Builders of sewer-jetting vehicles, wash-down plants and small reverse-osmosis plants need a steady supply of clean water at high pressure. They want a crank-driven triplex plunger pump that bolts to their existing frames and takes their existing belt pulleys or couplings. About 300 pumps a year are planned.

Some frames drive the pump from the left and some from the right, so either shaft end must take the drive, with the unused one covered. Pipes may also arrive from either side. Belts are tensioned by sliding the pump on its floor bolts.

The pumps work in wet surroundings and are serviced on site. A fitter must be able to change a valve with the pipes connected, and the plunger packings without draining the drive's oil. Water that leaks past a plunger must drain outside and stay out of that oil.

| Subject | Target or limit |
|---|---|
| Delivery | at least 250 L/min at the frames' fixed shaft speed of 650 rpm |
| Pressure | 75 bar continuous; proof test at 1.5 times that |
| Drive power | no more than 55 kW |
| Water | fresh, up to 50 °C, fed at up to 3.5 bar |
| Ports | 2 inch NPT inlet and 1 1/4 inch NPT outlet on each side |
| Shaft ends | 45 mm diameter, 100 mm long, for a 14 mm key; axis 275 mm above the floor |
| Floor bolts | four M16: 320 mm apart across the shaft, 180 mm apart along it |
| Belt adjustment | at least 50 mm in total |
| Size | within 900 mm long, 700 mm wide along the shaft, 500 mm high |
| Mass | no more than 190 kg |

# The design

**What 75 bar and 650 rpm ask for**

1. **Design pressure: 83 bar.** The installer's relief valve must open above the working pressure, so I add about a tenth to 75 bar.

2. **Bore 55 mm, stroke 65.5 mm.** With 94% filling assumed, 250 L/min needs 409 cm³ a turn. I choose 3 × 23.76 cm² × 6.55 cm = 467 cm³, which gives 285 L/min and a reserve for worn valves and packings.
   - A 45 mm bore needs an 86 mm stroke even without reserve. Mean plunger speed rises from 1.42 to 1.86 m/s, and the packings pay for it.
   - A 65 mm bore needs only 41 mm of stroke, but raises the plunger force from 19.7 to 27.5 kN.

3. **The loads.** Each plunger pushes with 8.3 MPa × 2,376 mm² = 19.7 kN, and two can push at once. Mean torque is 8.3 MPa × 467 cm³ / 2π = 617 N m, or 675 N m at about 91% mechanical efficiency. That is 46 kW.

**A drive that goes together through its own bearing holes**

4. **One-piece crankcase.** A case split at shaft height would cut both bearing bores and all three crosshead bores. Instead the crankshaft enters through a 152 mm side bore; its webs sweep 73 mm from the axis. Steel housings then reduce each bore to the 120 mm bearings. The case is cast aluminium A356, with walls mostly 12 mm thick.

5. **Forged crankshaft, 42CrMo4.** Throws stand 120° apart at 32.75 mm radius. With two neighbouring plungers pushing, the middle pin sees about 0.69 × 19.7 kN × 137 mm = 1.9 kN m, or 88 MPa in its 59.9 mm diameter. R3 fillets ease the corners, and are hardened and ground with the pins. Tapered roller bearings take radial load and hold the shaft endwise; shims set their play.

6. **Brass rods and cast-iron crossheads.** Rods of brass CC754S run directly on the steel pins, without bushes. At 180 mm between centres they lean 10.5° at most, so the side load is 3.6 kN. The 69.9 mm crosshead spreads it at about 0.7 MPa, and the plunger itself is pushed straight.

**Keeping water and oil apart**

7. **A dry length between two seals.** A rubber slinger on each plunger rod throws drips into a well with a 20 mm drain. It stops 2.25 mm short of the oil seal at the rear end of the stroke. An oiled felt wick wipes the plunger. The 185 mm ceramic plunger still reaches 10 mm behind the wick at full advance.

8. **A head in two parts, so packings leave forwards.** In a one-piece head the packings would come out rearwards, and the plungers would have to be disconnected first. Here the discharge manifold comes off, and the V-packings slide over the plunger's front end. Stainless sleeves with O-rings bridge the joint. Their 0.5 mm of end play lets the manifolds close on each other.

**Six valves that a spanner can reach**

9. **Inlet valves horizontal, discharge valves upright.** Both valves under one plug would save three plugs. But the lower seat would have to pass through the upper seat's 50 mm recess. With a 44 mm seat and the same 7 mm ring, its throat falls from 36 to 30 mm, and peak suction speed rises from 5.3 to 7.6 m/s. Separate plugs give every valve the full throat. Upright discharge valves also let trapped air rise out.

10. **One valve set for all six places.** A stainless poppet lifts 8 mm inside an acetal cage. Its spring presses with about 21 N when shut, so it opens at 0.2 bar over the throat. A heavier spring under the plug holds cage and seat down.

11. **Large plugs with a dry thread.** Pressure pushes on each 60 mm plug with 23.5 kN. Four turns of square thread, 1.5 mm thick, carry it at 20 MPa in shear. The O-ring sits inboard of the thread.

12. **Brass manifolds, nickel plated.** Around the packing bores an 11 mm wall gives a hoop stress of 8.3 × (46² + 35²) / (46² − 35²) = 31 MPa. Eight M16 screws hold the discharge manifold. Even with all three cylinders at pressure they share 104 kN, or 13 kN each.

**Standing on the customer's frame**

13. **Two channel rails, S235.** They are 125 mm high and set the shaft height. Their 80 mm slots run across the shaft, so an M16 floor bolt allows 64 mm of belt adjustment. Welded plates close part of each open side.

14. **Two keyed shaft ends.** A cast guard covers the spare one, with 4.5 mm beyond its tip.

**Making 300 a year**

- Crankcase, covers, guard, rods and manifolds: sand cast, then machined. They need draft, machining stock and bores that straight tools reach.
- Crankshaft: forged with 8° draft, turned, hardened and ground.
- Housings, crossheads, plunger rods, plugs, seats, poppets and sleeves: turned.
- Valve cages: moulded, 1,800 a year, with windows open at the foot so that no side cores are needed.
- Rails: sawn, slotted, welded, then zinc coated.
- Gasket, wicks and slingers: cut from sheet.
- Bought: 30311 bearings, seals, V-packings, ceramic plungers, key, dowels, screws and port plugs.

**Assembly order**

1. Pin the rods to the crossheads, screw in the plunger rods and slide the sets in from the rear.
2. Pass the crankshaft through a side bore; fit housings, bearings, shims, covers and the guard.
3. Bolt on the rod caps through the rear opening, then close it.
4. From the front, fit oil seals, slingers, seal retainers, wicks and plungers.
5. Bolt on the inlet manifold with its low-pressure seals, then insert packings and sleeves.
6. Bolt on the discharge manifold; drop in the valves and screw in the plugs.
7. Add the rails and port plugs, fill with oil and screw in the filler cap.

**Check against the brief**

| Target | Verdict |
|---|---|
| 250 L/min at 650 rpm | Met by calculation: 285 L/min at 94% filling; 83% would suffice |
| 75 bar and proof | Not met yet: the edges where bores cross in the discharge manifold must first be rounded. Then to be tested, including the inlet manifold's packing bores at full pressure |
| 55 kW | Met: 46 kW at 83 bar |
| Water and feed | To be tested at 50 °C and 3.5 bar |
| Ports | Sizes and sides met; gauge the first threads and fit with sealant |
| Shaft ends and height | Met: 45 × 100 mm, 14 mm keyways, 275 mm |
| Floor bolts | Met: 320 × 180 mm |
| Belt adjustment | Met: 64 mm |
| Size | Met: 797 × 619 × 454 mm |
| Mass | Met by estimate: 161 kg; weigh the first pump |
| Either-side drive, spare end covered | Met for fit; the pull of each customer's belt on the shaft end is still to be checked |
| Valve and packing service | Access met: valves with pipes connected, packings with the oil left in. The smooth-bored seats give a hook no edge; drawing them with an expanding puller is still to be tried, and they need a puller groove if it slips |
| Leakage kept from oil | To be tested |
| Wet surroundings | Not met yet: the filler cap's 2 mm breather opens straight upwards, so spray can reach the oil. The cap needs a hooded outlet |

**Weak spots, accepted or still open**

- The crankpin fillets have an estimated fatigue factor of only 1.3 to 1.5. They need an endurance test.
- The rods' brass small ends bear 19.7 kN / (26 × 30 mm) = 25 MPa. Whether they stand that continuously must be worked out before release; if not, they need bronze bushes.
- Stress rises where bores cross in the discharge manifold, and pressure there pulsates, so a crack could release a jet at 83 bar. Before release the cores must round these edges, still sharp in the model that follows, and a manifold must then pass an endurance test under pulsating pressure. The radius and the room for it have still to be worked out: the risers pass only 2 mm from the chambers' ends, and the outlet gallery 1 mm above the bores that hold the discharge seats.
- The inlet manifold crowds the lower flange screws. A ring spanner fits; a socket doesn't.
- Only 2.1 mm remains between the screw holes and the rim of each bearing housing. That flange is merely clamped; the spigot carries the load.
- The bare steel shaft ends need oil or grease in wet places.
- The cage's mould has steep shut-off faces that will wear.

design.py (build123d, millimetres) builds the pieces and their assembly, and ends with product, the parts list, where each made piece names the folder of its shop programs. Its other words: bodies: what moves as one, the first standing still; joins: how the copies of a body hold; joints: a tree, each at 0 in the pose drawn; holds_by: the pair that keeps a setting, or hand, or load; stops: copies that meet at the end of a range; loops: pins that close a linkage; springs: their two ends; order: each copy with the way it comes from, and how far; show: about six seconds of the product at work; stands: false if it is held, hung or bolted down; mounted: what a wall, door or bench holds; yearly: how many are made in a year; spec: the ratings, loads, sizes and flows of such a product. Part 1 of 2:

FILE: design.py
"""Triplex plunger pump, 55 x 65.5 mm, 284 L/min at 83 bar. x runs from the crankshaft to the head, y along the crankshaft."""
from functools import cache
from math import asin, cos, degrees, radians, sin, sqrt

from build123d import *


AXIS_H = 275
SPACING = 85
LINES = (-SPACING, 0, SPACING)
DRAFT, STOCK = 1.5, 3  # of the sand castings
FORGE_DRAFT = 8
PLAY = 0.05  # off the diameter of what slips into a bore
CORD, BIG_CORD = 2.5, 3
GLAND = {CORD: (2, 3.4), BIG_CORD: (2.5, 4.15)}  # depth and width of the O-ring grooves
LEAD_IN = 0.8  # at the mouth of each bore that an O-ring enters
FINE = 1.5  # the pitch of the fine threads
CLEAR = {10: 11, 16: 17.5}
WASHER_T, LOCK_T = {10: 2, 14: 3, 16: 3}, {10: 2.2, 16: 3.5}
DOWEL_D, DOWEL_TIGHT_D, DOWEL_SLIP_D, DOWEL_L, DOWEL_Y = 10, 9.97, 10.1, 24, 137
DOWELS = [(-DOWEL_Y, 0), (DOWEL_Y, 0)]

# Crankcase
CASE_REAR, CASE_FRONT, CASE_H, WALL = -114, 376, 117, 12
CROWN_X, CROWN_R = 30, 1430
TAIL_W, WAIST_W, NOSE_W, NOSE_X = 166, 136, 152, 272
RIB_T = 13
BOSS_R, BOSS_ROOT_R, BOSS_Y = 108, 114, 185
SIDE_BORE, RECESS_D, RECESS_Y = 152, 200, 175
COVER_SCREWS = [(65, 65), (-65, 65), (-65, -65), (65, -65)]
LUG_R, LUG_TIP = 15, -42
LUGS = [(y, z) for y in (-73, 73) for z in (-116, 116)]
REAR_SCREWS = LUGS + [(y, z) for y in (-154, 154) for z in (-60, 60)]
OPENING_W = 142
GUIDE_D, GUIDE_OUT, GUIDE_X = 70, 92, (135, 240)
BULKHEAD_X, WELL_END, MOUTH_R = (258, 288), 342, 41
DRIP_X, DRIP_D = 315, 20  # leakage drains here
SEAL_BORE, ROD_SEAL_X, SEAL_W = 72, 264, 10
FOOT_Z, FOOT_Y, FOOT_X, FOOT_SIZE, SKIRT_Z = -150, 90, (-50, 270), 44, -139
FILLER_X, FILLER_Z, FILLER_BOSS, FILLER_M = 88, 121, 52, 30
EYE_X, EYE_Z, EYE_SEAT = 178, 107, 32
OILER_X, OILER_Z, OILER_D = 362, 82, 8
STUDS = [(-129, 51), (129, 51)]
CORNER_BOLTS = [(y, -z) for y, z in STUDS]
TOP_BOLTS = [(-47, 60), (47, 60)]
FLANGE_BOLTS = STUDS + CORNER_BOLTS + TOP_BOLTS
M10_DEPTH, M12_DEPTH, M16_DEPTH = 30, 28, 36  # tapped holes
NAMEPLATE, NAMEPLATE_X = (88, 150, 0.76), -14

# Crankshaft and bearings
THROW, PHASES = 32.75, (60, 180, 300)
CRANKPIN_D, CRANKPIN_W, ROD_PLAY, CHEEK_D, CHEEK_T, WEB_D = 60, 38, 0.1, 78, 4, 100
CRANKPIN_FILLET = 3  # hardened and ground with the pin; the big ends are chamfered to clear it
COLLAR_D, COLLAR_Y, JOURNAL_D, JOURNAL_Y = 68, 126, 55.02, 205
END_D, END_Y, CENTRE = 45, 305, (4, 8, 7)  # centre holes: drill, countersink, depth
KEY_W, KEY_H, KEY_L, KEY_DEPTH, KEY_Y = 14, 9, 90, 5.5, 255  # DIN 6885 key, tight in its keyway
BEARING_Y, BEARING_D, BEARING_T, SHIM_T = 132, 120, 31.5, 0.46  # ISO 355 bearing 30311
HOUSING_Y, HOUSING_T = 128, 10.5
COVER_Y = RECESS_Y + HOUSING_T
SPIGOT_L = COVER_Y - BEARING_Y - BEARING_T - SHIM_T
SPIGOT_BORE, SHAFT_SEAL_D, SHAFT_HOLE_D = 106, 80, 58
HOUSING_RING_Z, COVER_RING_Z = -10, -7

# Covers and guard
COVER_D, COVER_T, COVER_BOSS_D, COVER_BOSS_H = 208, 6, 88, 9
GUARD_Y, GUARD_L, GUARD_T = COVER_Y + COVER_T, 122.5, 4.5
GUARD_HUB_R, GUARD_HUB_H, GUARD_ROOT_R, GUARD_TIP_R, EAR_R, EAR_SPAN = 56, 17, 40, 31, 14, 65 * sqrt(2)
GASKET_T, GASKET_SHEET = 1.6, 2  # squeezed and free
REAR_T, DISH, DISH_Z, DISH_H, DISH_WALL = 10, (272, 170), -15, 40, 7
DIPSTICK_AT, DIPSTICK_Z, DIPSTICK_SEAT, DIPSTICK_M = 25, 77, 26, 16
DRAIN_Z, DRAIN_D, DRAIN_PITCH, DRAIN_SEAT, DRAIN_FACE, DRAIN_T = -98, 13.157, 1.337, 24, DISH_H - 2, 15  # G 1/4
CAP_AF, CAP_NECK, CAP_HEX, CAP_DOME, CAP_SHANK = 48, 4, 9, 4, 14
CAP_HOLLOW_D, BREATHER_D = 20, 2

# Rods, crossheads and plungers
ROD_L, BIG_END_D, BIG_END_W, SMALL_END_D, SMALL_END_W = 180, 84, CRANKPIN_W - 0.4, 42, 30
ROD_BOLT_Y, ROD_LUG, ROD_LUG_T, SHANK, SHANK_T = 41, (28, 104), 24, (33, 26), 20
WRIST_D, WRIST_L, SMALL_END_BORE, BOLT_SEAT_Y, OIL_HOLE = 26, 62, 26.1, ROD_BOLT_Y - 9, 5
CROSSHEAD_Z, POCKET, POCKET_R, POCKET_Z, VENTS, VENT_D = (-32, 46), (56, 31), 8.5, 24, [(-22, 0), (22, 0)], 7
PLUNGER_ROD_D, PLUNGER_ROD_L, ROD_THREAD, ROD_THREAD_L, RELIEF_D, RELIEF_L = 30, 87, 16, 22, 13.6, 3
PLUNGER_D, PLUNGER_L = 55, 185
STUD_D, STUD_L, STUD_IN, STUD_HOLE_L = 14, 190, 25, 32
PLUNGER_Z = CROSSHEAD_Z[1] + PLUNGER_ROD_L + WASHER_T[14]
NUT_D, NUT_L, NUT_AF, NUT_H, NUT_RING_Z = 24, 48, 32, 11, -6
SLINGER_D, SLINGER_BORE, SLINGER_T = 56, PLUNGER_ROD_D - 1, 3
RETAINER_X, LOW_SEAL_X, WICK_D, WICK_T, WICK_HOLE, OIL_GROOVE_D = ROD_SEAL_X + SEAL_W + 0.6, 380, 66, 6, 4, 70
WICK_X, WICK_BORE, WICK_SQUEEZE = OILER_X - WICK_T / 2, PLUNGER_D - 0.5, 0.6

# Manifolds
FLANGE, FLANGE_T, FLANGE_R = (302, 148), 19, 22
PLATE_X, JOINT_X, VALVE_X, FACE_X = 456, 482, 537, 571
BLOCK, BLOCK_R, BLOCK_EDGE_R, RIDGE_R = (288, 102), 16, 3, 12
GLAND_R, SUCTION_BOSS_R, BARREL_R, GALLERY_R = 46, 43.5, 45, 30
INLET_X, INLET_Z, INLET_Y, INLET_PAD, PAD_R = 432, -113, 153, 76, 12
OUTLET_Z, OUTLET_Y, OUTLET_PAD, PAD_T, PAD_HOLES = 78, 157, 80, 32, 50
# NPT 2 and NPT 1 1/4 (ASME B1.20.1), by the major diameter at the mouth
INLET_PORT, OUTLET_PORT, PORT_L, PORT_PITCH = 60.1, 42, 26, 25.4 / 11.5
PORT_TAPER, PORT_THREAD_L = 1 / 16, 22
PORT_STEP = 4.4  # the lathe follows the taper in lengths of two turns
PIPE_PLUG_IN = 4 * PORT_STEP  # made up with a wrench
INLET_BORE, OUTLET_BORE = 50, 34
SUCTION_Z, TOP_Z, PLUG_X = -90, 150, 606
BETWEEN, END_RIB_Y, RIB_HOLE, PAD_HOLE_L = (-SPACING / 2, SPACING / 2), 138, (6, 8), 22
HEAD_SCREWS = [(k * SPACING / 2, z) for k in (-3, -1, 1, 3) for z in (-35, 35)]
SCREW_SEAT_X, SCREW_SEAT_D = FACE_X - 2, 26
PACKING_D, PACKING_X, NECK_D, CHAMBER_D, CHAMBER_X = 70, 420, 57, 62, 556
SPACER_D, SPACER_L, INLET_SPACER_D, INLET_SPACER_L, THROAT_D, THROAT_L = 73, 32, 48, 28, 36, 40
SPACER_PLAY = 0.5  # endwise, so that the manifolds close on each other

# Packing
VEE = (PACKING_D - PLUNGER_D) / 4
FEMALE_H, VEE_PITCH, MALE_H, SPRING_GAP, SPRING_RING_H = 10, 6, 8, 2, 14
RING_D, RING_BORE = PACKING_D - 0.2, PLUNGER_D + 0.6
SPRING_R, SPRING_POCKET, SPRING_COUNT = (PACKING_D + PLUNGER_D) / 4, (5, 10), 8

# Valves, from the floor of the seat's recess
VALVE_DEPTH, SEAT_D, SEAT_H, SEAT_RECESS, SEAT_CONE, ROOM_D = 104, 50, 14, 16, 2, 62
POPPET_D, POPPET_TOP, SPIGOT_H, STEM_D, STEM_TOP, LIFT = 41, 17, 3, 10, 46, 8
CAGE_Z, CAGE_H, CAGE_WALL, CAGE_ROOF, CAGE_BORE, SEAT_SPIGOT_D, SEAT_RING_Z = 10, 34, 3, 5, 43.6, 43.3, 5
SPRINGS = {"Valve spring": (1.8, 29, 22), "Plug spring": (5, 44, 32), "Packing spring": (0.7, 4.7, SPRING_POCKET[1] + SPRING_GAP)}  # wire, outside, fitted

# Valve plugs
PLUG_D, PLUG_T, PLUG_AF, PLUG_HEX = 81, 15, 41, 14
THREAD_MINOR, THREAD_MAJOR, LEAD, THREAD_Z, FLANKS = 62, 66, 4, (-22, -6), (-1, 1.5)  # a milled square thread, as no tap is so large
NOSE_D, NOSE_L, NOSE_BORE_L, PLUG_POCKET = 60, 38, 40, (45, 10)
PLUG_RING_Z = 5.5 - NOSE_L

# Rails
RAIL_L, RAIL_H, RAIL_W, RAIL_T, RAIL_X, RAIL_Y = 450, AXIS_H + FOOT_Z, 65, 6, 141, 47
SLOT, SLOT_SPACING = (80, 18), 320
RAIL_PLATE_L, RAIL_PLATE_T, WELD_GAP = 150, 6.35, 0.5  # the plate stands on the lower flange, and the upper weld bridges the gap

UP = (Align.CENTER, Align.CENTER, Align.MIN)
DOWN = (Align.CENTER, Align.CENTER, Align.MAX)


def on_x(x, spots, way=1):
    """Places on a face across x at the spots (y, z), looking along x or against it."""
    return [Plane((x, y, z), x_dir=(0, way, 0), z_dir=(way, 0, 0)).location for y, z in spots]


def on_y(y, spots):
    """Places on both sides, at y and -y, at the spots (x, z), looking outward."""
    return [Plane((x, side * y, z), x_dir=(1, 0, 0), z_dir=(0, side, 0)).location for side in (-1, 1) for x, z in spots]


def row(z):
    return [(y, z) for y in LINES]


def disc(d, z0, z1, mode=Mode.ADD):
    with Locations((0, 0, (z0 + z1) / 2)):
        Cylinder(d / 2, abs(z1 - z0), mode=mode)


def hole(d, z0, z1):
    disc(d, z0, z1, Mode.SUBTRACT)


def gland(d, z, cord=CORD):
    """An O-ring's groove about z, on a spigot that enters the bore d."""
    depth, width = GLAND[cord]
    with BuildPart() as groove:
        disc(d + 1, z - width / 2, z + width / 2)
        hole(d - 2 * depth, z - width, z + width)
    add(groove.part, mode=Mode.SUBTRACT)


def lead_in(d, z=0, size=LEAD_IN):
    """Chamfers the mouth, at z, of the bore d."""
    with Locations((0, 0, z)):
        Cone(d / 2 - size, d / 2 + size, 2 * size, align=DOWN, mode=Mode.SUBTRACT)


def hexagon(af, z0, z1):
    """Mills a hexagon on what is there."""
    with BuildPart() as waste:
        with BuildSketch(Plane.XY.offset(z0)):
            Circle(af)
            RegularPolygon(af / 2, 6, major_radius=False, mode=Mode.SUBTRACT)
        extrude(amount=z1 - z0)
    add(waste.part, mode=Mode.SUBTRACT)


def rims(builder, d, z):
    return [e for e in builder.edges().filter_by(GeomType.CIRCLE) if abs(2 * e.radius - d) < 0.01 and abs(e.arc_center.Z - z) < 0.01]


def turned(*outline):
    """A solid of revolution about z through the points (radius, z)."""
    with BuildPart() as solid:
        with BuildSketch(Plane.XZ):
            Polygon(*outline, align=None)
        revolve(axis=Axis.Z)
    return solid.part


def drafted(outline, z0, z1, angle=DRAFT):
    """An outline on the parting plane, drawn down to z0 and up to z1 with draft."""
    with BuildPart() as solid:
        if z0:
            extrude(outline, -z0, dir=(0, 0, 1), taper=angle)
            mirror(about=Plane.XY, mode=Mode.REPLACE)
        if z1:
            extrude(outline, z1, dir=(0, 0, 1), taper=angle)
    return solid.part


def slab(size, r, z0, z1, angle=DRAFT):
    """A drafted block, its corners rounded by r; a slot or a cone where r is half a side."""
    with BuildSketch() as outline:
        if 2 * r == max(size):
            Circle(r)
        elif 2 * r == min(size):
            SlotOverall(max(size), 2 * r, rotation=90 * (size[1] > size[0]))
        elif r:
            RectangleRounded(*size, r)
        else:
            Rectangle(*size)
    return drafted(outline.sketch, z0, z1, angle)


def cone(r, z0, z1, angle=DRAFT):
    return slab((2 * r, 2 * r), r, z0, z1, angle)


def crowned(solid, r):
    """The solid with the rim of its top face rounded."""
    return solid.solid().fillet(r, solid.faces().sort_by(Axis.Z)[-1].edges())


def blend(builder, r):
    """Fillets the seam that the last feature left on a casting."""
    fillet(builder.edges(Select.NEW), r)


def trim(places):
    """Faces the casting: takes off all that stands beyond each place."""
    with Locations(places):
        Box(600, 600, 40, align=UP, mode=Mode.SUBTRACT)


def case_side(wall=0):
    """The crankcase seen from the side, drawn out along y."""
    with BuildPart() as side:
        with BuildSketch(Plane.XZ):
            with BuildLine():
                crown = CenterArc((CROWN_X, CASE_H - CROWN_R), CROWN_R - wall, 90, -16)
                Polyline(crown @ 0, (-200, CASE_H - wall), (-200, 0), ((crown @ 1).X, 0), crown @ 1)
            make_face()
            mirror(about=Plane.XZ)
        extrude(amount=250, both=True)
    return side.part


def case_block(half_plan, edge_r, wall=0):
    """A length of the crankcase, or with wall of the room in it, from half of its plan."""
    with BuildSketch() as plan:
        Polygon(*[(x, -y) for x, y in half_plan], *half_plan[::-1], align=None)
        if len(half_plan) > 2:
            fillet(plan.vertices().filter_by_position(Axis.X, half_plan[1][0], half_plan[-2][0]), 2 * edge_r)
    with BuildPart() as block:
        add(drafted(plan.sketch, -CASE_H - 1, CASE_H + 1))
        add(case_side(wall), mode=Mode.INTERSECT)
        fillet([e for e in block.edges() if abs(e.center().Y) > 90 and abs(e.center().Z) > 50 and abs((e % 0.5).Z) < 0.5], edge_r)
    return block.part


def bearing_boss():
    with BuildPart() as boss:
        with BuildSketch(Plane.XZ):
            with BuildLine():
                flank = Line((BOSS_R - 1, BOSS_Y + 10), (BOSS_ROOT_R - 2, WAIST_W + 8))
                blend = TangentArc(flank @ 1, (BOSS_ROOT_R + 9, WAIST_W - 4), tangent=flank % 1)
                Polyline(blend @ 1, (BOSS_ROOT_R + 9, WAIST_W - 20), (0, WAIST_W - 20), (0, BOSS_Y + 10), flank @ 0)
            make_face()
        revolve(axis=Axis.Z)
    return boss.part


def screw_lug():
    with BuildPart() as lug:
        with BuildSketch(Plane.XZ):
            with BuildLine():
                nose = TangentArc((LUG_R, -95), (0, LUG_TIP), tangent=(0, 1))
                Polyline(nose @ 1, (0, CASE_REAR - 10), (LUG_R, CASE_REAR - 10), nose @ 0)
            make_face()
        revolve(axis=Axis.Z)
    return lug.part


@cache
def case_casting():
    """The outside of the crankcase as cast, parted at the shaft's height."""
    rear, front = CASE_REAR - 2 * STOCK, CASE_FRONT + 2 * STOCK
    with BuildPart() as case:
        with Locations(on_y(0, [(0, 0)])):
            add(bearing_boss())
        add(case_side(0.3), mode=Mode.INTERSECT)
        add(case_block([(rear - 5, WAIST_W), (NOSE_X + 10, WAIST_W)], 12))
        add(case_block([(rear - 5, TAIL_W), (-50, TAIL_W), (25, WAIST_W - 15)], 20))
        blend(case, 8)
        add(case_block([(NOSE_X - 3, NOSE_W), (front + 5, NOSE_W)], FLANGE_R))
        with BuildSketch(Plane.YZ.offset(BOSS_R - 20)) as rib:
            Polygon((NOSE_W - 0.5, 0), (NOSE_W - 1, RIB_T / 2 - 0.5), (WAIST_W + 0.2, RIB_T / 2 + 2), (WAIST_W - 2, RIB_T + 6), (WAIST_W - 5, RIB_T + 6), (WAIST_W - 5, 0), align=None)
            fillet([v for v in rib.vertices() if abs(v.Y - RIB_T / 2) < 3], 4)
            mirror(about=Plane.XZ)
            mirror(about=Plane.YZ)
        extrude(amount=NOSE_X + 5 - BOSS_R + 20)
        with Locations(on_x(0, LUGS)):
            add(screw_lug())
        for x, z, r in (FILLER_X, FILLER_Z + STOCK, FILLER_BOSS / 2), (EYE_X, EYE_Z + STOCK + 2, EYE_SEAT / 2 - 1):
            with Locations((x, 0, z - 15)):
                add(cone(r + 0.5, 0, 15, 2))
            blend(case, 3)
        with Locations([(OILER_X - 20, y, OILER_Z - 15) for y in LINES]):
            add(slab((64, 24), 12, 0, 15, 5))
        blend(case, 3)
        with Locations([(x, y, -70) for x in FOOT_X for y in (-FOOT_Y, FOOT_Y)]):
            add(slab((FOOT_SIZE + 4, FOOT_SIZE + 4), 5, FOOT_Z - STOCK + 70, 0))
        blend(case, 5)
        with Locations([(sum(FOOT_X) / 2, side * (FOOT_Y + FOOT_SIZE / 2 - 6), -70) for side in (-1, 1)]):
            add(slab((FOOT_X[1] - FOOT_X[0], 16), 0, SKIRT_Z + 70, 0))
        with Locations(((rear + front) / 2, 0)):
            add(slab((front - rear, 2 * BOSS_Y + 4 * STOCK), 0, -170, 170), mode=Mode.INTERSECT)
    return case.part


@cache
def case_room():
    """The crank chamber, the crosshead tunnels and the drip well, as cored."""
    inner = WAIST_W - WALL
    with BuildPart() as room:
        add(case_block([(CASE_REAR - 50, OPENING_W), (-95, OPENING_W), (-60, inner), (BULKHEAD_X[0], inner)], 10, WALL))
        with Locations(on_x(sum(GUIDE_X) / 2, row(0))):
            add(cone(GUIDE_OUT / 2 + 1, (GUIDE_X[0] - GUIDE_X[1]) / 2, (GUIDE_X[1] - GUIDE_X[0]) / 2), mode=Mode.SUBTRACT)
        with Locations((EYE_X, 0, CASE_H)):
            add(cone(EYE_SEAT / 2, EYE_Z - CASE_H - M12_DEPTH - WALL, 0, 3), mode=Mode.SUBTRACT)
        add(case_block([(BULKHEAD_X[1], NOSE_W - WALL - 2), (WELL_END, NOSE_W - WALL - 2)], 12, WALL))
        with Locations(on_x(0, row(0))):
            disc(GUIDE_D - 2 * STOCK, GUIDE_X[0] - 5, BULKHEAD_X[1] + 5)
        with Locations(on_x(WELL_END - 5, [(0, 0)])):
            add(slab((2 * (SPACING + MOUTH_R + 1), 2 * (MOUTH_R + 1)), MOUTH_R + 1, 0, 90, 0.5))
    return room.part


def make_crankcase():
    with BuildPart() as case:
        add(case_casting())
        add(case_room(), mode=Mode.SUBTRACT)
        trim([*on_x(CASE_FRONT, [(0, 0)]), *on_x(CASE_REAR, [(0, 0)], -1), *on_y(BOSS_Y, [(0, 0)]), Location((100, 0, FOOT_Z), (180, 0, 0))])
        with Locations(on_y(0, [(0, 0)])):
            hole(SIDE_BORE, WAIST_W - WALL - 10, BOSS_Y)
            hole(RECESS_D, RECESS_Y, BOSS_Y)
            lead_in(SIDE_BORE, RECESS_Y)
        with Locations(on_y(RECESS_Y, COVER_SCREWS) + on_x(CASE_REAR, REAR_SCREWS, -1)):
            hole(10, 0, -M10_DEPTH)
        with Locations(on_x(0, row(0))):
            hole(GUIDE_D, GUIDE_X[0] - 1, ROD_SEAL_X)
            hole(SEAL_BORE, ROD_SEAL_X, BULKHEAD_X[1] + 2)
        with Locations(on_x(CASE_FRONT, FLANGE_BOLTS) + [Location((x, y, FOOT_Z), (180, 0, 0)) for x in FOOT_X for y in (-FOOT_Y, FOOT_Y)]):
            hole(16, 0, -M16_DEPTH)
        with Locations(on_x(CASE_FRONT, DOWELS)):
            hole(DOWEL_TIGHT_D, 0, -DOWEL_L / 2)
        with Locations((FILLER_X, 0, FILLER_Z)):
            hole(FILLER_BOSS + 5, 0, 10)
            hole(FILLER_M + 2, 0, -CAP_NECK)
            hole(FILLER_M, 0, -30)
            lead_in(FILLER_M + 2)
        with Locations((EYE_X, 0, EYE_Z)):
            hole(EYE_SEAT, 0, 10)
            hole(12, 0, -M12_DEPTH)
        with Locations([(OILER_X, y, 0) for y in LINES]):
            hole(OILER_D, OILER_Z, 30)
        with Locations((DRIP_X, 0, 0)):
            hole(DRIP_D, -50, -100)
    return case.part


def rear_outline():
    with BuildSketch() as outline:
        RectangleRounded(2 * TAIL_W - 2, 2 * CASE_H, 22)
        with Locations(LUGS):
            Circle(LUG_R)
    return outline.sketch


def make_rear_gasket():
    with BuildPart() as gasket:
        with BuildSketch():
            add(rear_outline())
            RectangleRounded(2 * OPENING_W, 2 * (CASE_H - WALL), 12, mode=Mode.SUBTRACT)
            with Locations(REAR_SCREWS):
                Circle(CLEAR[10] / 2, mode=Mode.SUBTRACT)
        extrude(amount=GASKET_SHEET)
    return gasket.part


def rear_casting():
    with BuildPart() as cover:
        add(drafted(rear_outline(), -STOCK, REAR_T))
        with Locations((0, DISH_Z, REAR_T)):
            add(slab(DISH, 24, 0, DISH_H - REAR_T, 5))
        fillet(cover.faces().sort_by(Axis.Z)[-1].edges(), 10)
        fillet(cover.faces().filter_by(Plane.XY).sort_by(Axis.Z)[1].inner_wires().edges(), 3)
        with Locations((0, DIPSTICK_Z - 8, REAR_T)):
            add(slab((34, 2 * (8 + STOCK)), 4, 0, DISH_H - REAR_T - 1, 2))
        with Locations((0, DRAIN_Z, REAR_T)):
            add(cone(DRAIN_SEAT / 2 + 3, 0, DISH_H - REAR_T - 0.4, 2))
    return cover.part

def dish_room():
    with BuildPart() as room:
        with Locations((0, DISH_Z, -STOCK)):
            add(slab((DISH[0] - 2 * DISH_WALL + 2, DISH[1] - 2 * DISH_WALL + 2), 18, -25, DISH_H - DISH_WALL + STOCK, 5))
        fillet(room.faces().sort_by(Axis.Z)[-1].edges(), 4)
        with Locations((0, DRAIN_Z, DISH_H)):
            add(cone(DRAIN_SEAT / 2 + 3, -DRAIN_T, 0, 5), mode=Mode.SUBTRACT)
        with Locations((0, DRAIN_Z + 5, -STOCK)):  # a gutter from the case's floor to the drain
            add(slab((18, 28), 9, -25, DISH_H - DRAIN_T + STOCK, 1))
    return room.part

def make_rear_cover():
    with BuildPart() as cover:
        add(rear_casting())
        add(dish_room(), mode=Mode.SUBTRACT)
        trim([Rot(180, 0, 0)])
        with Locations(REAR_SCREWS):
            hole(CLEAR[10], 0, REAR_T)
        with Locations((0, DRAIN_Z)):
            hole(DRAIN_SEAT, DRAIN_FACE, DISH_H)
            hole(DRAIN_D, DISH_H - DRAIN_T - 1, DISH_H)
        with Locations(Location((0, DIPSTICK_Z, DIPSTICK_AT), (-90, 0, 0))):
            hole(DIPSTICK_SEAT, 0, 10)
            hole(DIPSTICK_M, 0, -22)
    return cover.part


def make_bearing_housing():
    with BuildPart() as housing:
        disc(SIDE_BORE - PLAY, HOUSING_Y - RECESS_Y, 0)
        disc(RECESS_D - 1, 0, HOUSING_T)
        hole(BEARING_D, HOUSING_Y - RECESS_Y, HOUSING_T)
        chamfer(rims(housing, SIDE_BORE - PLAY, HOUSING_Y - RECESS_Y) + rims(housing, BEARING_D, HOUSING_T), 1.5)
        gland(SIDE_BORE, HOUSING_RING_Z, BIG_CORD)
        with Locations(COVER_SCREWS):
            hole(CLEAR[10], 0, HOUSING_T)
    return housing.part


def make_bearing_cover():
    with BuildPart() as cover:
        disc(COVER_D, 0, COVER_T)
        disc(COVER_BOSS_D, COVER_T, COVER_BOSS_H)
        disc(BEARING_D - PLAY, -SPIGOT_L, 0)
        hole(SPIGOT_BORE, -SPIGOT_L, -SEAL_W)
        hole(SHAFT_SEAL_D, -SEAL_W, 0)
        hole(SHAFT_HOLE_D, 0, COVER_BOSS_H)
        chamfer(rims(cover, BEARING_D - PLAY, -SPIGOT_L) + rims(cover, SHAFT_SEAL_D, -SEAL_W), 1)
        fillet(rims(cover, COVER_D, COVER_T) + rims(cover, COVER_BOSS_D, COVER_BOSS_H), 2)
        gland(BEARING_D, COVER_RING_Z, BIG_CORD)
        with Locations(COVER_SCREWS):
            hole(CLEAR[10], 0, COVER_T)
    return cover.part


def make_shim():
    with BuildPart() as shim:
        disc(BEARING_D - 0.5, 0, SHIM_T)
        hole(SPIGOT_BORE, 0, SHIM_T)
    return shim.part


def guard_casting():
    with BuildSketch() as flange:
        waist, ear = GUARD_HUB_R + 3, EAR_R
        lean = asin((waist - ear) / EAR_SPAN)
        with BuildLine():
            end = CenterArc((EAR_SPAN, 0), ear, 0, 90 - degrees(lean))
            middle = CenterArc((0, 0), waist, 90 - degrees(lean), degrees(lean))
            Line(end @ 1, middle @ 0)
            mirror(about=Plane.XZ)
            mirror(about=Plane.YZ)
        make_face()
    with BuildPart() as guard:
        with BuildSketch(Plane.XZ) as side:
            Polygon((0, 0), (GUARD_HUB_R + 1, 0), (GUARD_HUB_R - 4, GUARD_HUB_H - 4), (GUARD_ROOT_R, GUARD_HUB_H + 3), (GUARD_TIP_R, GUARD_L), (0, GUARD_L), align=None)
            fillet([v for v in side.vertices() if v.X > 0 and v.Y > 0], 4)
        revolve(axis=Axis.Z)
        with Locations((0, 0, -4)):
            add(drafted(flange.sketch, 0, GUARD_T + 4, 3))
        blend(guard, 2)
    return guard.part


def guard_room():
    with BuildPart() as room:
        with BuildSketch(Plane.XZ) as side:
            Polygon((0, -45), (GUARD_HUB_R - 9, -45), (GUARD_HUB_R - 5.5, -4), (GUARD_HUB_R - 9, GUARD_HUB_H - 9), (GUARD_ROOT_R - GUARD_T, GUARD_HUB_H - 1), (GUARD_TIP_R - GUARD_T, GUARD_L - GUARD_T), (0, GUARD_L - GUARD_T), align=None)
            fillet([v for v in side.vertices() if v.X > 0 and v.Y > 0], 3)
        revolve(axis=Axis.Z)
    return room.part


def make_shaft_guard():
    with BuildPart() as guard:
        add(guard_casting())
        add(guard_room(), mode=Mode.SUBTRACT)
        trim([Rot(180, 0, 0)])
        with GridLocations(2 * EAR_SPAN, 0, 2, 1):
            hole(CLEAR[10], 0, GUARD_T)
    return guard.part


def make_filler_cap():
    with BuildPart() as cap:
        add(filler_blank())
        hexagon(CAP_AF, CAP_NECK, CAP_NECK + CAP_HEX + CAP_DOME)
    return cap.part


def filler_blank():
    top = CAP_NECK + CAP_HEX
    with BuildPart() as cap:
        with BuildSketch(Plane.XZ):
            with BuildLine():
                dome = TangentArc((0, top + CAP_DOME), (CAP_AF / 2 - 2, top), tangent=(1, 0))
                Polyline(dome @ 1, (CAP_AF / 2, top), (28, top - 2), (28, CAP_NECK), (CAP_AF / 2 - 0.5, CAP_NECK), (CAP_AF / 2 - 0.5, 0), (0, 0), dome @ 0)
            make_face()
        revolve(axis=Axis.Z)
        disc(FILLER_M - 2, -CAP_NECK, 0)
        disc(FILLER_M, -CAP_SHANK, -CAP_NECK)
        chamfer(rims(cap, FILLER_M, -CAP_SHANK), 1.2)
        hole(CAP_HOLLOW_D, -CAP_SHANK, CAP_HEX)
        hole(BREATHER_D, CAP_HEX, top + CAP_DOME)
    return cap.part


def make_nameplate():
    with BuildPart() as plate:
        with BuildSketch():
            Ellipse(NAMEPLATE[0] / 2, NAMEPLATE[1] / 2)
        extrude(amount=NAMEPLATE[2])
    return plate.part


def throw(phase):
    """A crank pin's middle (x, z)."""
    return THROW * cos(radians(phase)), THROW * sin(radians(phase))


def crank_webs():
    """The four forged webs, each as circles (y, x, z, diameter) from pin to pin or to the collar."""
    near, far = CRANKPIN_W / 2, CRANKPIN_W / 2 + CHEEK_T
    cheeks = [[(y + way * near, *throw(phase), CHEEK_D), (y + way * far, *throw(phase), CHEEK_D + 1)] for y, phase in zip(LINES, PHASES) for way in (-1, 1)]
    webs = [[(-COLLAR_Y, 0, 0, COLLAR_D + 6), *cheeks[0][::-1]]]
    for left, right in (cheeks[1:3], cheeks[3:5]):
        webs.append([*left, (*[(a + b) / 2 for a, b in zip(left[1][:3], right[1])], WEB_D), *right[::-1]])
    return webs + [[*cheeks[5], (COLLAR_Y, 0, 0, COLLAR_D + 6)]]


def through_circles(circles):
    """A forging through round sections, each with draft toward the flash line."""
    with BuildPart() as solid:
        for y, x, z, d in circles:
            with BuildSketch(Plane((x, y, z), x_dir=(1, 0, 0), z_dir=(0, -1, 0))):
                with BuildLine():
                    top = CenterArc((0, 0), d / 2, FORGE_DRAFT, 180 - 2 * FORGE_DRAFT)
                    flash = d / 2 / cos(radians(FORGE_DRAFT))
                    Line(top @ 0, (flash, 0))
                    Line(top @ 1, (-flash, 0))
                    mirror(about=Plane.XZ)
                make_face()
        loft(ruled=True)
    return solid.part


def make_crankshaft():
    with BuildPart() as shaft:
        for web in crank_webs():
            add(through_circles(web))
        for y, phase in zip(LINES, PHASES):
            x, z = throw(phase)
            with Locations((x, y, z)):
                Cylinder((CRANKPIN_D - ROD_PLAY) / 2, CRANKPIN_W, rotation=(90, 0, 0))
        fillet([e for e in shaft.edges().filter_by(GeomType.CIRCLE) if abs(2 * e.radius - CRANKPIN_D + ROD_PLAY) < 0.01], CRANKPIN_FILLET)
        with Locations(on_y(0, [(0, 0)])):
            add(turned((0, COLLAR_Y), (COLLAR_D / 2, COLLAR_Y), (COLLAR_D / 2, BEARING_Y), (JOURNAL_D / 2, BEARING_Y), (JOURNAL_D / 2, JOURNAL_Y - 3), (JOURNAL_D / 2 - 1, JOURNAL_Y),
                       (END_D / 2, JOURNAL_Y), (END_D / 2, END_Y - 1.5), (END_D / 2 - 1.5, END_Y),
                       (CENTRE[1] / 2, END_Y), (CENTRE[0] / 2, END_Y - (CENTRE[1] - CENTRE[0]) / 2), (CENTRE[0] / 2, END_Y - CENTRE[2]), (0, END_Y - CENTRE[2])))
        with BuildSketch(Plane.YZ.offset(END_D / 2 - KEY_DEPTH)):
            with Locations([(side * KEY_Y, 0) for side in (-1, 1)]):
                SlotOverall(KEY_L, KEY_W)
        extrude(amount=KEY_H, mode=Mode.SUBTRACT)
    return shaft.part


def big_end_casting():
    """Half a big end with its bolt lugs, and stock on the joint face and both sides."""
    side = BIG_END_W / 2 + 1.5
    with BuildPart() as end:
        add(cone(BIG_END_D / 2, -side, side, 2))
        add(slab((2 * ROD_LUG[0] + 4, ROD_LUG[1]), 5, -ROD_LUG_T / 2, ROD_LUG_T / 2, 2))
        with Locations((57.5, 0)):
            add(slab((120, 120), 0, -side, side, 2), mode=Mode.INTERSECT)
        with Locations((0, 0, -side), Location((0, 0, side), (180, 0, 0))):
            add(cone(CRANKPIN_D / 2 - 2, 0, side, 2), mode=Mode.SUBTRACT)
    return end.part


def machine_big_end(bolt_d):
    trim(on_x(0, [(0, 0)], -1) + [Pos(0, 0, BIG_END_W / 2), Location((0, 0, -BIG_END_W / 2), (180, 0, 0))])
    hole(CRANKPIN_D, -BIG_END_W, BIG_END_W)
    with Locations(Rot(0, 0, 0), Rot(180, 0, 0)):
        lead_in(CRANKPIN_D, BIG_END_W / 2, CRANKPIN_FILLET)
    with Locations(on_x(0, [(-ROD_BOLT_Y, 0), (ROD_BOLT_Y, 0)])):
        hole(bolt_d, 0, ROD_LUG[0] + 7)


def rod_casting():
    root, tip, mid = BIG_END_D / 2 - 8, ROD_L - 10, SHANK_T / 2
    with BuildSketch() as shank:
        Polygon((root, -SHANK[0] / 2), (tip, -SHANK[1] / 2), (tip, SHANK[1] / 2), (root, SHANK[0] / 2), align=None)
    with BuildPart() as rod:
        add(drafted(shank.sketch, -mid, mid, 2))
        with Locations((ROD_L / 2 + 10, 0, -mid), Location((ROD_L / 2 + 10, 0, mid), (180, 0, 0))):
            add(slab((90, 14), 7, 0, 5, 15), mode=Mode.SUBTRACT)
        add(big_end_casting())
        blend(rod, 4)
        with Locations((ROD_L, 0)):
            add(cone(SMALL_END_D / 2, -SMALL_END_W / 2 - 1.5, SMALL_END_W / 2 + 1.5, 2))
        blend(rod, 3)
    return rod.part


def make_connecting_rod():
    with BuildPart() as rod:
        add(rod_casting())
        machine_big_end(10)
        with Locations((ROD_L, 0, 0), Location((ROD_L, 0, 0), (180, 0, 0))):
            hole(SMALL_END_D + 2, SMALL_END_W / 2, SMALL_END_W)
            hole(SMALL_END_BORE, 0, SMALL_END_W)
        with Locations(Location((ROD_L, 0, 0), (-90, 0, 0))):
            hole(OIL_HOLE, 0, SMALL_END_D)
    return rod.part


def make_rod_cap():
    with BuildPart() as cap:
        add(big_end_casting())
        machine_big_end(CLEAR[10])
        with Locations(on_x(ROD_LUG[0], [(side * (BOLT_SEAT_Y + ROD_LUG[1]) / 2, 0) for side in (-1, 1)])):  # the bolts' seats run right across the lugs
            Box(ROD_LUG[1] - BOLT_SEAT_Y, BIG_END_W, 20, align=UP, mode=Mode.SUBTRACT)
        with Locations(on_x(0, [(0, 0)])):
            hole(OIL_HOLE, 0, BIG_END_D)
    return cap.part


def crosshead_blank():
    with BuildPart() as head:
        disc(GUIDE_D - 0.1, *CROSSHEAD_Z)
        chamfer(head.edges().filter_by(GeomType.CIRCLE), 1.5)
        hole(ROD_THREAD, CROSSHEAD_Z[1], POCKET_Z - 6)
    return head.part


def make_crosshead():
    with BuildPart() as head:
        add(crosshead_blank())
        with BuildSketch(Plane.XY.offset(CROSSHEAD_Z[0])):
            RectangleRounded(*POCKET, POCKET_R)
        extrude(amount=POCKET_Z - CROSSHEAD_Z[0], mode=Mode.SUBTRACT)
        Cylinder(WRIST_D / 2, GUIDE_D, rotation=(90, 0, 0), mode=Mode.SUBTRACT)
        with Locations(VENTS):  # oil and air pass to the front
            hole(VENT_D, 0, CROSSHEAD_Z[1])
    return head.part


def make_crosshead_pin():
    with BuildPart() as pin:
        Cylinder((WRIST_D + 0.04) / 2, WRIST_L)
        chamfer(pin.edges().filter_by(GeomType.CIRCLE), 1.5)
    return pin.part


def make_plunger_rod():
    with BuildPart() as rod:
        disc(PLUNGER_ROD_D, 0, PLUNGER_ROD_L)
        disc(RELIEF_D, -RELIEF_L, 0)
        disc(ROD_THREAD, -ROD_THREAD_L, -RELIEF_L)
        chamfer(rims(rod, ROD_THREAD, -ROD_THREAD_L) + rims(rod, PLUNGER_ROD_D, PLUNGER_ROD_L), 1.2)
        hole(STUD_D, PLUNGER_ROD_L, PLUNGER_ROD_L - STUD_HOLE_L)
    return rod.part


def plunger_nut_blank():
    with BuildPart() as nut:
        disc(NUT_D - 0.1, -NUT_L, 0)
        disc(NUT_AF + 5, 0, NUT_H)
        chamfer(rims(nut, NUT_D - 0.1, -NUT_L), 1)
        chamfer(rims(nut, NUT_AF + 5, NUT_H), 1.5, 2.5)
        gland(NUT_D, NUT_RING_Z)
        hole(STUD_D, -NUT_L, STUD_HOLE_L - NUT_L)
    return nut.part


def make_plunger_retainer():
    with BuildPart() as nut:
        add(plunger_nut_blank())
        hexagon(NUT_AF, 0, NUT_H)
    return nut.part


def ring(outside, bore, height):
    with BuildPart() as plain:
        disc(outside, 0, height)
        hole(bore, 0, height)
    return plain.part


def make_slinger():  # stretched over the plunger rod
    return ring(SLINGER_D, SLINGER_BORE, SLINGER_T)


def make_wick():
    return ring(WICK_D, WICK_BORE, WICK_T)


def retainer_blank():
    with BuildPart() as sleeve:
        tight, loose = SEAL_BORE / 2 + 0.05, SEAL_BORE / 2 - 0.1
        add(turned((0, RETAINER_X), (tight, RETAINER_X), (tight, BULKHEAD_X[1] + 2), (loose, BULKHEAD_X[1] + 5), (loose, LOW_SEAL_X), (0, LOW_SEAL_X)))
        hole(CHAMBER_D, RETAINER_X, WICK_X - 3)
        hole(NECK_D, RETAINER_X, WICK_X)
        hole(WICK_D, WICK_X, LOW_SEAL_X)
        chamfer(rims(sleeve, SEAL_BORE + 0.1, RETAINER_X) + rims(sleeve, SEAL_BORE - 0.2, LOW_SEAL_X), 0.8)
        with Locations((0, 0, WICK_X)):
            add(ring(SEAL_BORE, OIL_GROOVE_D, WICK_T), mode=Mode.SUBTRACT)
    return sleeve.part


def make_seal_retainer():  # shut in between the two lip seals, with room to grow when warm
    with BuildPart() as sleeve:
        add(retainer_blank())
        for x, d in (OILER_X, WICK_HOLE), (DRIP_X, DRIP_D):  # at any angle, oil reaches the wick and drips fall out
            with Locations(Pos(0, 0, x), Location((0, 0, x), (0, 0, 90))):
                Cylinder(d / 2, 2 * SEAL_BORE, rotation=(0, 90, 0), mode=Mode.SUBTRACT)
    return sleeve.part


def make_wick_ring():
    return ring(WICK_D - 0.2, NECK_D, LOW_SEAL_X - WICK_X - WICK_T + WICK_SQUEEZE)


def make_female_adapter():
    inner, outer = RING_BORE / 2, RING_D / 2
    top = FEMALE_H - 0.8
    return turned((inner, 0), (outer, 0), (outer, top), (SPRING_R + VEE - 0.8, top), (SPRING_R, FEMALE_H - VEE), (SPRING_R - VEE + 0.8, top), (inner, top))


def make_male_adapter():
    inner, outer = RING_BORE / 2, RING_D / 2
    return turned((inner, SPRING_R - inner - VEE), (SPRING_R - 0.4, 0.4 - VEE), (SPRING_R + 0.4, 0.4 - VEE), (outer, outer - SPRING_R - VEE), (outer, MALE_H), (inner, MALE_H))


def make_spring_ring():
    with BuildPart() as carrier:
        add(ring(RING_D, RING_BORE, SPRING_RING_H))
        with PolarLocations(SPRING_R, SPRING_COUNT):
            hole(SPRING_POCKET[0], 0, SPRING_POCKET[1])
    return carrier.part


def spacer(d, bore, length):
    """A sleeve that bridges the joint of the manifolds, with an O-ring in each."""
    with BuildPart() as sleeve:
        disc(d - PLAY, -length / 2, length / 2)
        chamfer(sleeve.edges().filter_by(GeomType.CIRCLE), 0.8)
        hole(bore, -length / 2, length / 2)
        gland(d, -length / 4)
        gland(d, length / 4)
    return sleeve.part


def make_packing_spacer():
    return spacer(SPACER_D, RING_BORE, SPACER_L)


def make_inlet_spacer():
    return spacer(INLET_SPACER_D, THROAT_D, INLET_SPACER_L)


def port_pad(size, r, y0, y1):
    """A square pad round a port, from y0 to y1, drafted both ways along x."""
    with BuildPart() as pad:
        with Locations(on_x(0, [((y0 + y1) / 2, 0)])):
            add(slab((y1 - y0, size), 0, -size / 2, size / 2, 1))
        fillet([e for e in pad.edges().filter_by(Axis.Y) if abs(e.center().X) > 1], r)
        mirror(about=Plane.XZ)
    return pad.part


def head_block(x, back, front, edge_r=0):
    """The block that the eight head screws pass through, with a ridge for a dowel at each side."""
    with BuildPart() as block:
        with Locations(on_x(x, [(0, 0)])):
            for size, r, top in (BLOCK, BLOCK_R, front), ((2 * (DOWEL_Y + RIDGE_R), 2 * RIDGE_R), RIDGE_R, front - edge_r):
                body = slab(size, r, back - x, top - x, 1)
                add(crowned(body, edge_r) if edge_r else body)
    return block.part


@cache
def inlet_casting():
    """The outside of the inlet manifold as cast, parted across x through its ports."""
    with BuildPart() as body:
        with Locations(on_x(CASE_FRONT + FLANGE_T, [(0, 0)])):
            add(slab(FLANGE, FLANGE_R, -FLANGE_T - STOCK, 0, 1))
        with Locations(on_x(0, row(0))):
            disc(2 * GLAND_R, CASE_FRONT + 1, PLATE_X + 1)
        blend(body, 4)
        with Locations(on_x(CASE_FRONT + FLANGE_T, [(y, GLAND_R - 4) for y in (-SPACING, SPACING)])):
            disc(14, -1, PLATE_X - CASE_FRONT - FLANGE_T + 1)
        blend(body, 3)
        add(head_block(PLATE_X, PLATE_X, JOINT_X + STOCK))
        with Locations(on_x(INLET_X, [(0, -82)])):
            add(slab((214, 136), 30, CASE_FRONT + FLANGE_T - 1 - INLET_X, 31, 1))
        blend(body, 3)
        with Locations(on_x(INLET_X, row(SUCTION_Z))):
            add(cone(SUCTION_BOSS_R, 0, JOINT_X + STOCK - INLET_X, 1))
        with Locations(on_x(PLATE_X, [(0, SUCTION_Z + 9)])):
            add(slab((2 * (SPACING + 34), 72), 6, 0, JOINT_X + STOCK - PLATE_X, 1))
        with Locations((INLET_X, 0, INLET_Z)):
            add(port_pad(INLET_PAD, PAD_R, SPACING - 10, INLET_Y + STOCK))
    return body.part


@cache
def inlet_room():
    """The inlet gallery, the plunger bores and the passages that bring leakage back, as cored."""
    with BuildPart() as room:
        with Locations(on_x(INLET_X, [(0, -98)])):
            add(slab((190, 82), 20, -25, 20))
        with Locations((INLET_X, 0, INLET_Z)):
            Cylinder(INLET_BORE / 2 - 1, 2 * INLET_Y + 80, rotation=(90, 0, 0))
        with Locations(on_x(0, row(0))):
            disc(NECK_D - 2 * STOCK, CASE_FRONT - 40, JOINT_X + 40)
            disc(CHAMBER_D + 2, LOW_SEAL_X + SEAL_W + 6, PACKING_X - 6)
        with Locations([(408, y * 0.95, -45) for y in LINES]):
            Cylinder(6, 50)
    return room.part


def ports(x, z, y, d):
    with Locations(on_y(y, [(x, z)])):
        Cone((d - PORT_TAPER * PORT_L) / 2, d / 2, PORT_L, align=DOWN, mode=Mode.SUBTRACT)

def make_inlet_manifold():
    with BuildPart() as body:
        add(inlet_casting())
        add(inlet_room(), mode=Mode.SUBTRACT)
        trim(on_x(CASE_FRONT, [(0, 0)], -1) + on_x(JOINT_X, [(0, 0)]) + on_y(INLET_Y, [(INLET_X, INLET_Z)]))
        ports(INLET_X, INLET_Z, INLET_Y, INLET_PORT)
        with Locations(on_x(0, row(0))):
            hole(SEAL_BORE, CASE_FRONT, LOW_SEAL_X + SEAL_W)
            hole(NECK_D, CASE_FRONT, JOINT_X)
            hole(PACKING_D, PACKING_X, JOINT_X)
            hole(SPACER_D, JOINT_X - SPACER_L / 2 - SPACER_PLAY, JOINT_X)
            lead_in(SPACER_D, JOINT_X)
        with Locations(on_x(JOINT_X, row(SUCTION_Z))):
            hole(INLET_SPACER_D, 0, -INLET_SPACER_L / 2 - SPACER_PLAY)
            hole(THROAT_D, 0, -THROAT_L)
            lead_in(INLET_SPACER_D)
        with Locations(on_x(JOINT_X, HEAD_SCREWS)):
            hole(16, 0, -M16_DEPTH)
        with Locations(on_x(CASE_FRONT, FLANGE_BOLTS)):
            hole(CLEAR[16], 0, FLANGE_T)
        with Locations(on_x(CASE_FRONT, DOWELS)):
            hole(DOWEL_SLIP_D, 0, FLANGE_T)
        with Locations(on_x(JOINT_X, DOWELS)):
            hole(DOWEL_TIGHT_D, 0, -DOWEL_L / 2)
    return body.part


# Each valve's place on its plug's face: three inlet valves, then three discharge valves
VALVES = [Plane((PLUG_X, y, SUCTION_Z), x_dir=(0, 0, 1), z_dir=(1, 0, 0)).location for y in LINES] + [Pos(VALVE_X, y, TOP_Z) for y in LINES]


@cache
def discharge_casting():
    """The outside of the discharge manifold as cast, parted across x through its upright valves."""
    back, front, top = JOINT_X - STOCK - VALVE_X, PLUG_X + STOCK - VALVE_X, TOP_Z + STOCK
    with BuildPart() as body:
        with Locations([(VALVE_X, y) for y in LINES]):
            add(turned((0, 30), (BARREL_R - 14, 30), (BARREL_R, 40), (BARREL_R, top + 2), (0, top + 2)))
        blend(body, 5)
        with Locations([(VALVE_X, y, OUTLET_Z) for y in BETWEEN]):
            add(slab((2 * GALLERY_R + 3, 20), 10, 0, top + 2 - OUTLET_Z, 0.5))
        blend(body, 3)
        with Locations([Location((VALVE_X, side * (END_RIB_Y - 11), OUTLET_Z), (0, 0, 90 - 90 * side)) for side in (-1, 1)]):
            add(end_rib(top + 2 - OUTLET_Z))
        blend(body, 3)
        with Locations(on_x(VALVE_X, [(0, 0)])):
            add(slab((400, 2 * top + 2), 0, -60, 60, 1), mode=Mode.INTERSECT)
        with Locations((VALVE_X, 0, OUTLET_Z)):
            Cylinder(GALLERY_R, 2 * (OUTLET_Y - PAD_T) + 4, rotation=(90, 0, 0))
            add(port_pad(OUTLET_PAD, PAD_R - 2, OUTLET_Y - PAD_T, OUTLET_Y + STOCK))
        add(head_block(VALVE_X, JOINT_X - STOCK, FACE_X, BLOCK_EDGE_R))
        blend(body, 2)
        with Locations(on_x(FACE_X, row(0))):
            add(chamber_dome())
        with Locations(on_x(VALVE_X, row(SUCTION_Z))):
            add(cone(BARREL_R + 1, back, front, 1))
        blend(body, 3)
        with Locations(on_x(VALVE_X, [(0, SUCTION_Z + 25)])):
            add(slab((2 * (SPACING + 36), 40), 4, back, FACE_X - VALVE_X - 4, 1))
        with Locations(on_x(VALVE_X, [(y, SUCTION_Z) for y in BETWEEN])):
            add(slab((20, 64), 10, back + 20, front - 6, 1))
        with Locations(on_x(VALVE_X, [(side * (SPACING + 35), SUCTION_Z - 37) for side in (-1, 1)])):
            add(bead(13, front - 6))
        blend(body, 5)
    return body.part


def end_rib(height):
    with BuildPart() as rib:
        with BuildSketch() as plan:
            Polygon((-27, 0), (-27, -14), (27, -14), (27, 0), (13, 4), (8, 21), (-8, 21), (-13, 4), align=None)
            fillet(plan.vertices().filter_by_position(Axis.Y, 1, 30), 6)
        extrude(amount=height)
    return rib.part


def chamber_dome():
    with BuildPart() as dome:
        with BuildSketch(Plane.XZ):
            with BuildLine():
                arc = TangentArc((0, 3), (40, -0.5), tangent=(1, 0))
                Polyline(arc @ 1, (0, -0.5), arc @ 0)
            make_face()
        revolve(axis=Axis.Z)
    return dome.part


def bead(r, length):
    with BuildPart() as rib:
        add(cone(r, -4, length, 1))
        fillet(rib.faces().filter_by(Plane.XY).edges(), 3)
    return rib.part


@cache
def discharge_room():
    """The valve rooms, pump chambers, risers and outlet gallery, as cored."""
    mouth = SEAT_RECESS - VALVE_DEPTH  # a cone leads the seat's O-ring in
    with BuildPart() as room:
        with Locations(VALVES):
            disc(NOSE_D - 2 * STOCK, 40, -NOSE_BORE_L - 1)
            add(turned((0, mouth - 3), (SEAT_D / 2 - 1, mouth - 3), (ROOM_D / 2, mouth + 4), (ROOM_D / 2, -NOSE_BORE_L), (0, -NOSE_BORE_L)))
        with Locations(on_x(0, row(SUCTION_Z))):
            disc(THROAT_D, JOINT_X - 40, VALVE_X)
        with Locations(on_x(0, row(0))):
            disc(CHAMBER_D, JOINT_X - 50, CHAMBER_X)
        with Locations([(VALVE_X, y) for y in LINES]):
            disc(THROAT_D - 2, SUCTION_Z, OUTLET_Z)
        with Locations((VALVE_X, 0, OUTLET_Z)):
            Cylinder(OUTLET_BORE / 2, 2 * OUTLET_Y + 80, rotation=(90, 0, 0))
    return room.part


def thread_turns(section, z, count):
    """Turns of a thread's groove, rising from z."""
    with BuildPart() as turn:
        with BuildLine():
            Helix(LEAD, LEAD, THREAD_MINOR / 2)
        with BuildSketch(Plane.XZ):
            Polygon(*section, align=None)
        sweep(is_frenet=True)
    return [Pos(0, 0, z + k * LEAD) * turn.part for k in range(count)]


def make_discharge_manifold():
    minor, major = THREAD_MINOR / 2, THREAD_MAJOR / 2
    with BuildPart() as body:
        add(discharge_casting())
        add(discharge_room(), mode=Mode.SUBTRACT)
        trim(on_x(JOINT_X, [(0, 0)], -1) + on_x(PLUG_X, [(0, 0)]) + on_y(OUTLET_Y, [(VALVE_X, OUTLET_Z)]) + [Pos(VALVE_X, 0, TOP_Z)])
        ports(VALVE_X, OUTLET_Z, OUTLET_Y, OUTLET_PORT)
        with Locations(on_y(OUTLET_Y, [(VALVE_X, OUTLET_Z)])):
            with GridLocations(PAD_HOLES, PAD_HOLES, 2, 2):
                hole(12, 0, -PAD_HOLE_L)
        for z, d, length in (0, SPACER_D, SPACER_L), (SUCTION_Z, INLET_SPACER_D, INLET_SPACER_L):
            with Locations(on_x(JOINT_X, row(z), -1)):
                hole(d, 0, -length / 2)
                lead_in(d)
        with Locations(on_x(JOINT_X, DOWELS)):
            hole(DOWEL_SLIP_D, 0, DOWEL_L / 2 + 2)
        with Locations(on_x(0, HEAD_SCREWS)):
            hole(CLEAR[16], JOINT_X, FACE_X)
            hole(SCREW_SEAT_D, SCREW_SEAT_X, FACE_X + 20)
        with Locations([(VALVE_X, side * END_RIB_Y, TOP_Z) for side in (-1, 1)]):
            hole(RIB_HOLE[0], 0, -RIB_HOLE[1])
        with Locations(VALVES):
            hole(SEAT_D, -NOSE_BORE_L, -VALVE_DEPTH)
            hole(NOSE_D, 0, -NOSE_BORE_L)
            hole(THREAD_MINOR, 0, THREAD_Z[0])
            hole(THREAD_MAJOR + 0.4, THREAD_Z[0], THREAD_Z[0] - LEAD)
            lead_in(NOSE_D, THREAD_Z[0] - LEAD)
        for turn in thread_turns([(minor - 0.5, -1.2), (major, -1.03), (major, 1.03), (minor - 0.5, 1.2)], THREAD_Z[0] - LEAD / 2, 7):
            with Locations(VALVES):
                add(turn, mode=Mode.SUBTRACT)
    return body.part


def plug_blank():
    with BuildPart() as plug:
        disc(PLUG_D, 0, PLUG_T)
        disc(PLUG_AF + 7, PLUG_T, PLUG_T + PLUG_HEX)
        disc(NOSE_D - PLAY, -NOSE_L, 0)
        disc(THREAD_MAJOR - 0.4, *THREAD_Z)
        chamfer(rims(plug, PLUG_D, PLUG_T) + rims(plug, NOSE_D - PLAY, -NOSE_L), 1.2)
        chamfer(rims(plug, PLUG_AF + 7, PLUG_T + PLUG_HEX), 1.8, 3.2)
        gland(NOSE_D, PLUG_RING_Z)
        hole(PLUG_POCKET[0], -NOSE_L, PLUG_POCKET[1] - NOSE_L)
    return plug.part


def make_valve_plug():
    root, crest = THREAD_MINOR / 2 - 0.2, THREAD_MAJOR / 2 + 0.5
    with BuildPart() as plug:
        add(plug_blank())
        hexagon(PLUG_AF, PLUG_T, PLUG_T + PLUG_HEX)
        for turn in thread_turns([(root, FLANKS[0]), (crest, FLANKS[0]), (crest, FLANKS[1]), (root, FLANKS[1])], THREAD_Z[0] - LEAD, 6):
            add(turn, mode=Mode.SUBTRACT)
    return plug.part


def make_valve_seat():
    with BuildPart() as seat:
        disc(SEAT_D - PLAY, 0, CAGE_Z)
        disc(SEAT_SPIGOT_D, CAGE_Z, SEAT_H)
        hole(THROAT_D, 0, SEAT_H)
        chamfer(rims(seat, THROAT_D, SEAT_H), SEAT_CONE)
        chamfer(rims(seat, SEAT_D - PLAY, 0), 0.8)
        chamfer(rims(seat, SEAT_SPIGOT_D, SEAT_H), 0.5)
        gland(SEAT_D, SEAT_RING_Z)
    return seat.part


def make_poppet():
    low, spigot = THROAT_D / 2 - 0.5, SPRINGS["Valve spring"][1] / 2 - SPRINGS["Valve spring"][0] - 0.4
    base = SEAT_H - SEAT_CONE - 0.5
    return turned((0, base), (low, base), (POPPET_D / 2, base + POPPET_D / 2 - low), (POPPET_D / 2, POPPET_TOP), (spigot, POPPET_TOP), (spigot, POPPET_TOP + SPIGOT_H),
                  (STEM_D / 2, POPPET_TOP + SPIGOT_H), (STEM_D / 2, STEM_TOP - 1), (STEM_D / 2 - 1, STEM_TOP), (0, STEM_TOP))


def cage_outside():
    return cone(SEAT_D / 2 - 0.2, 0, CAGE_H, 0.6)
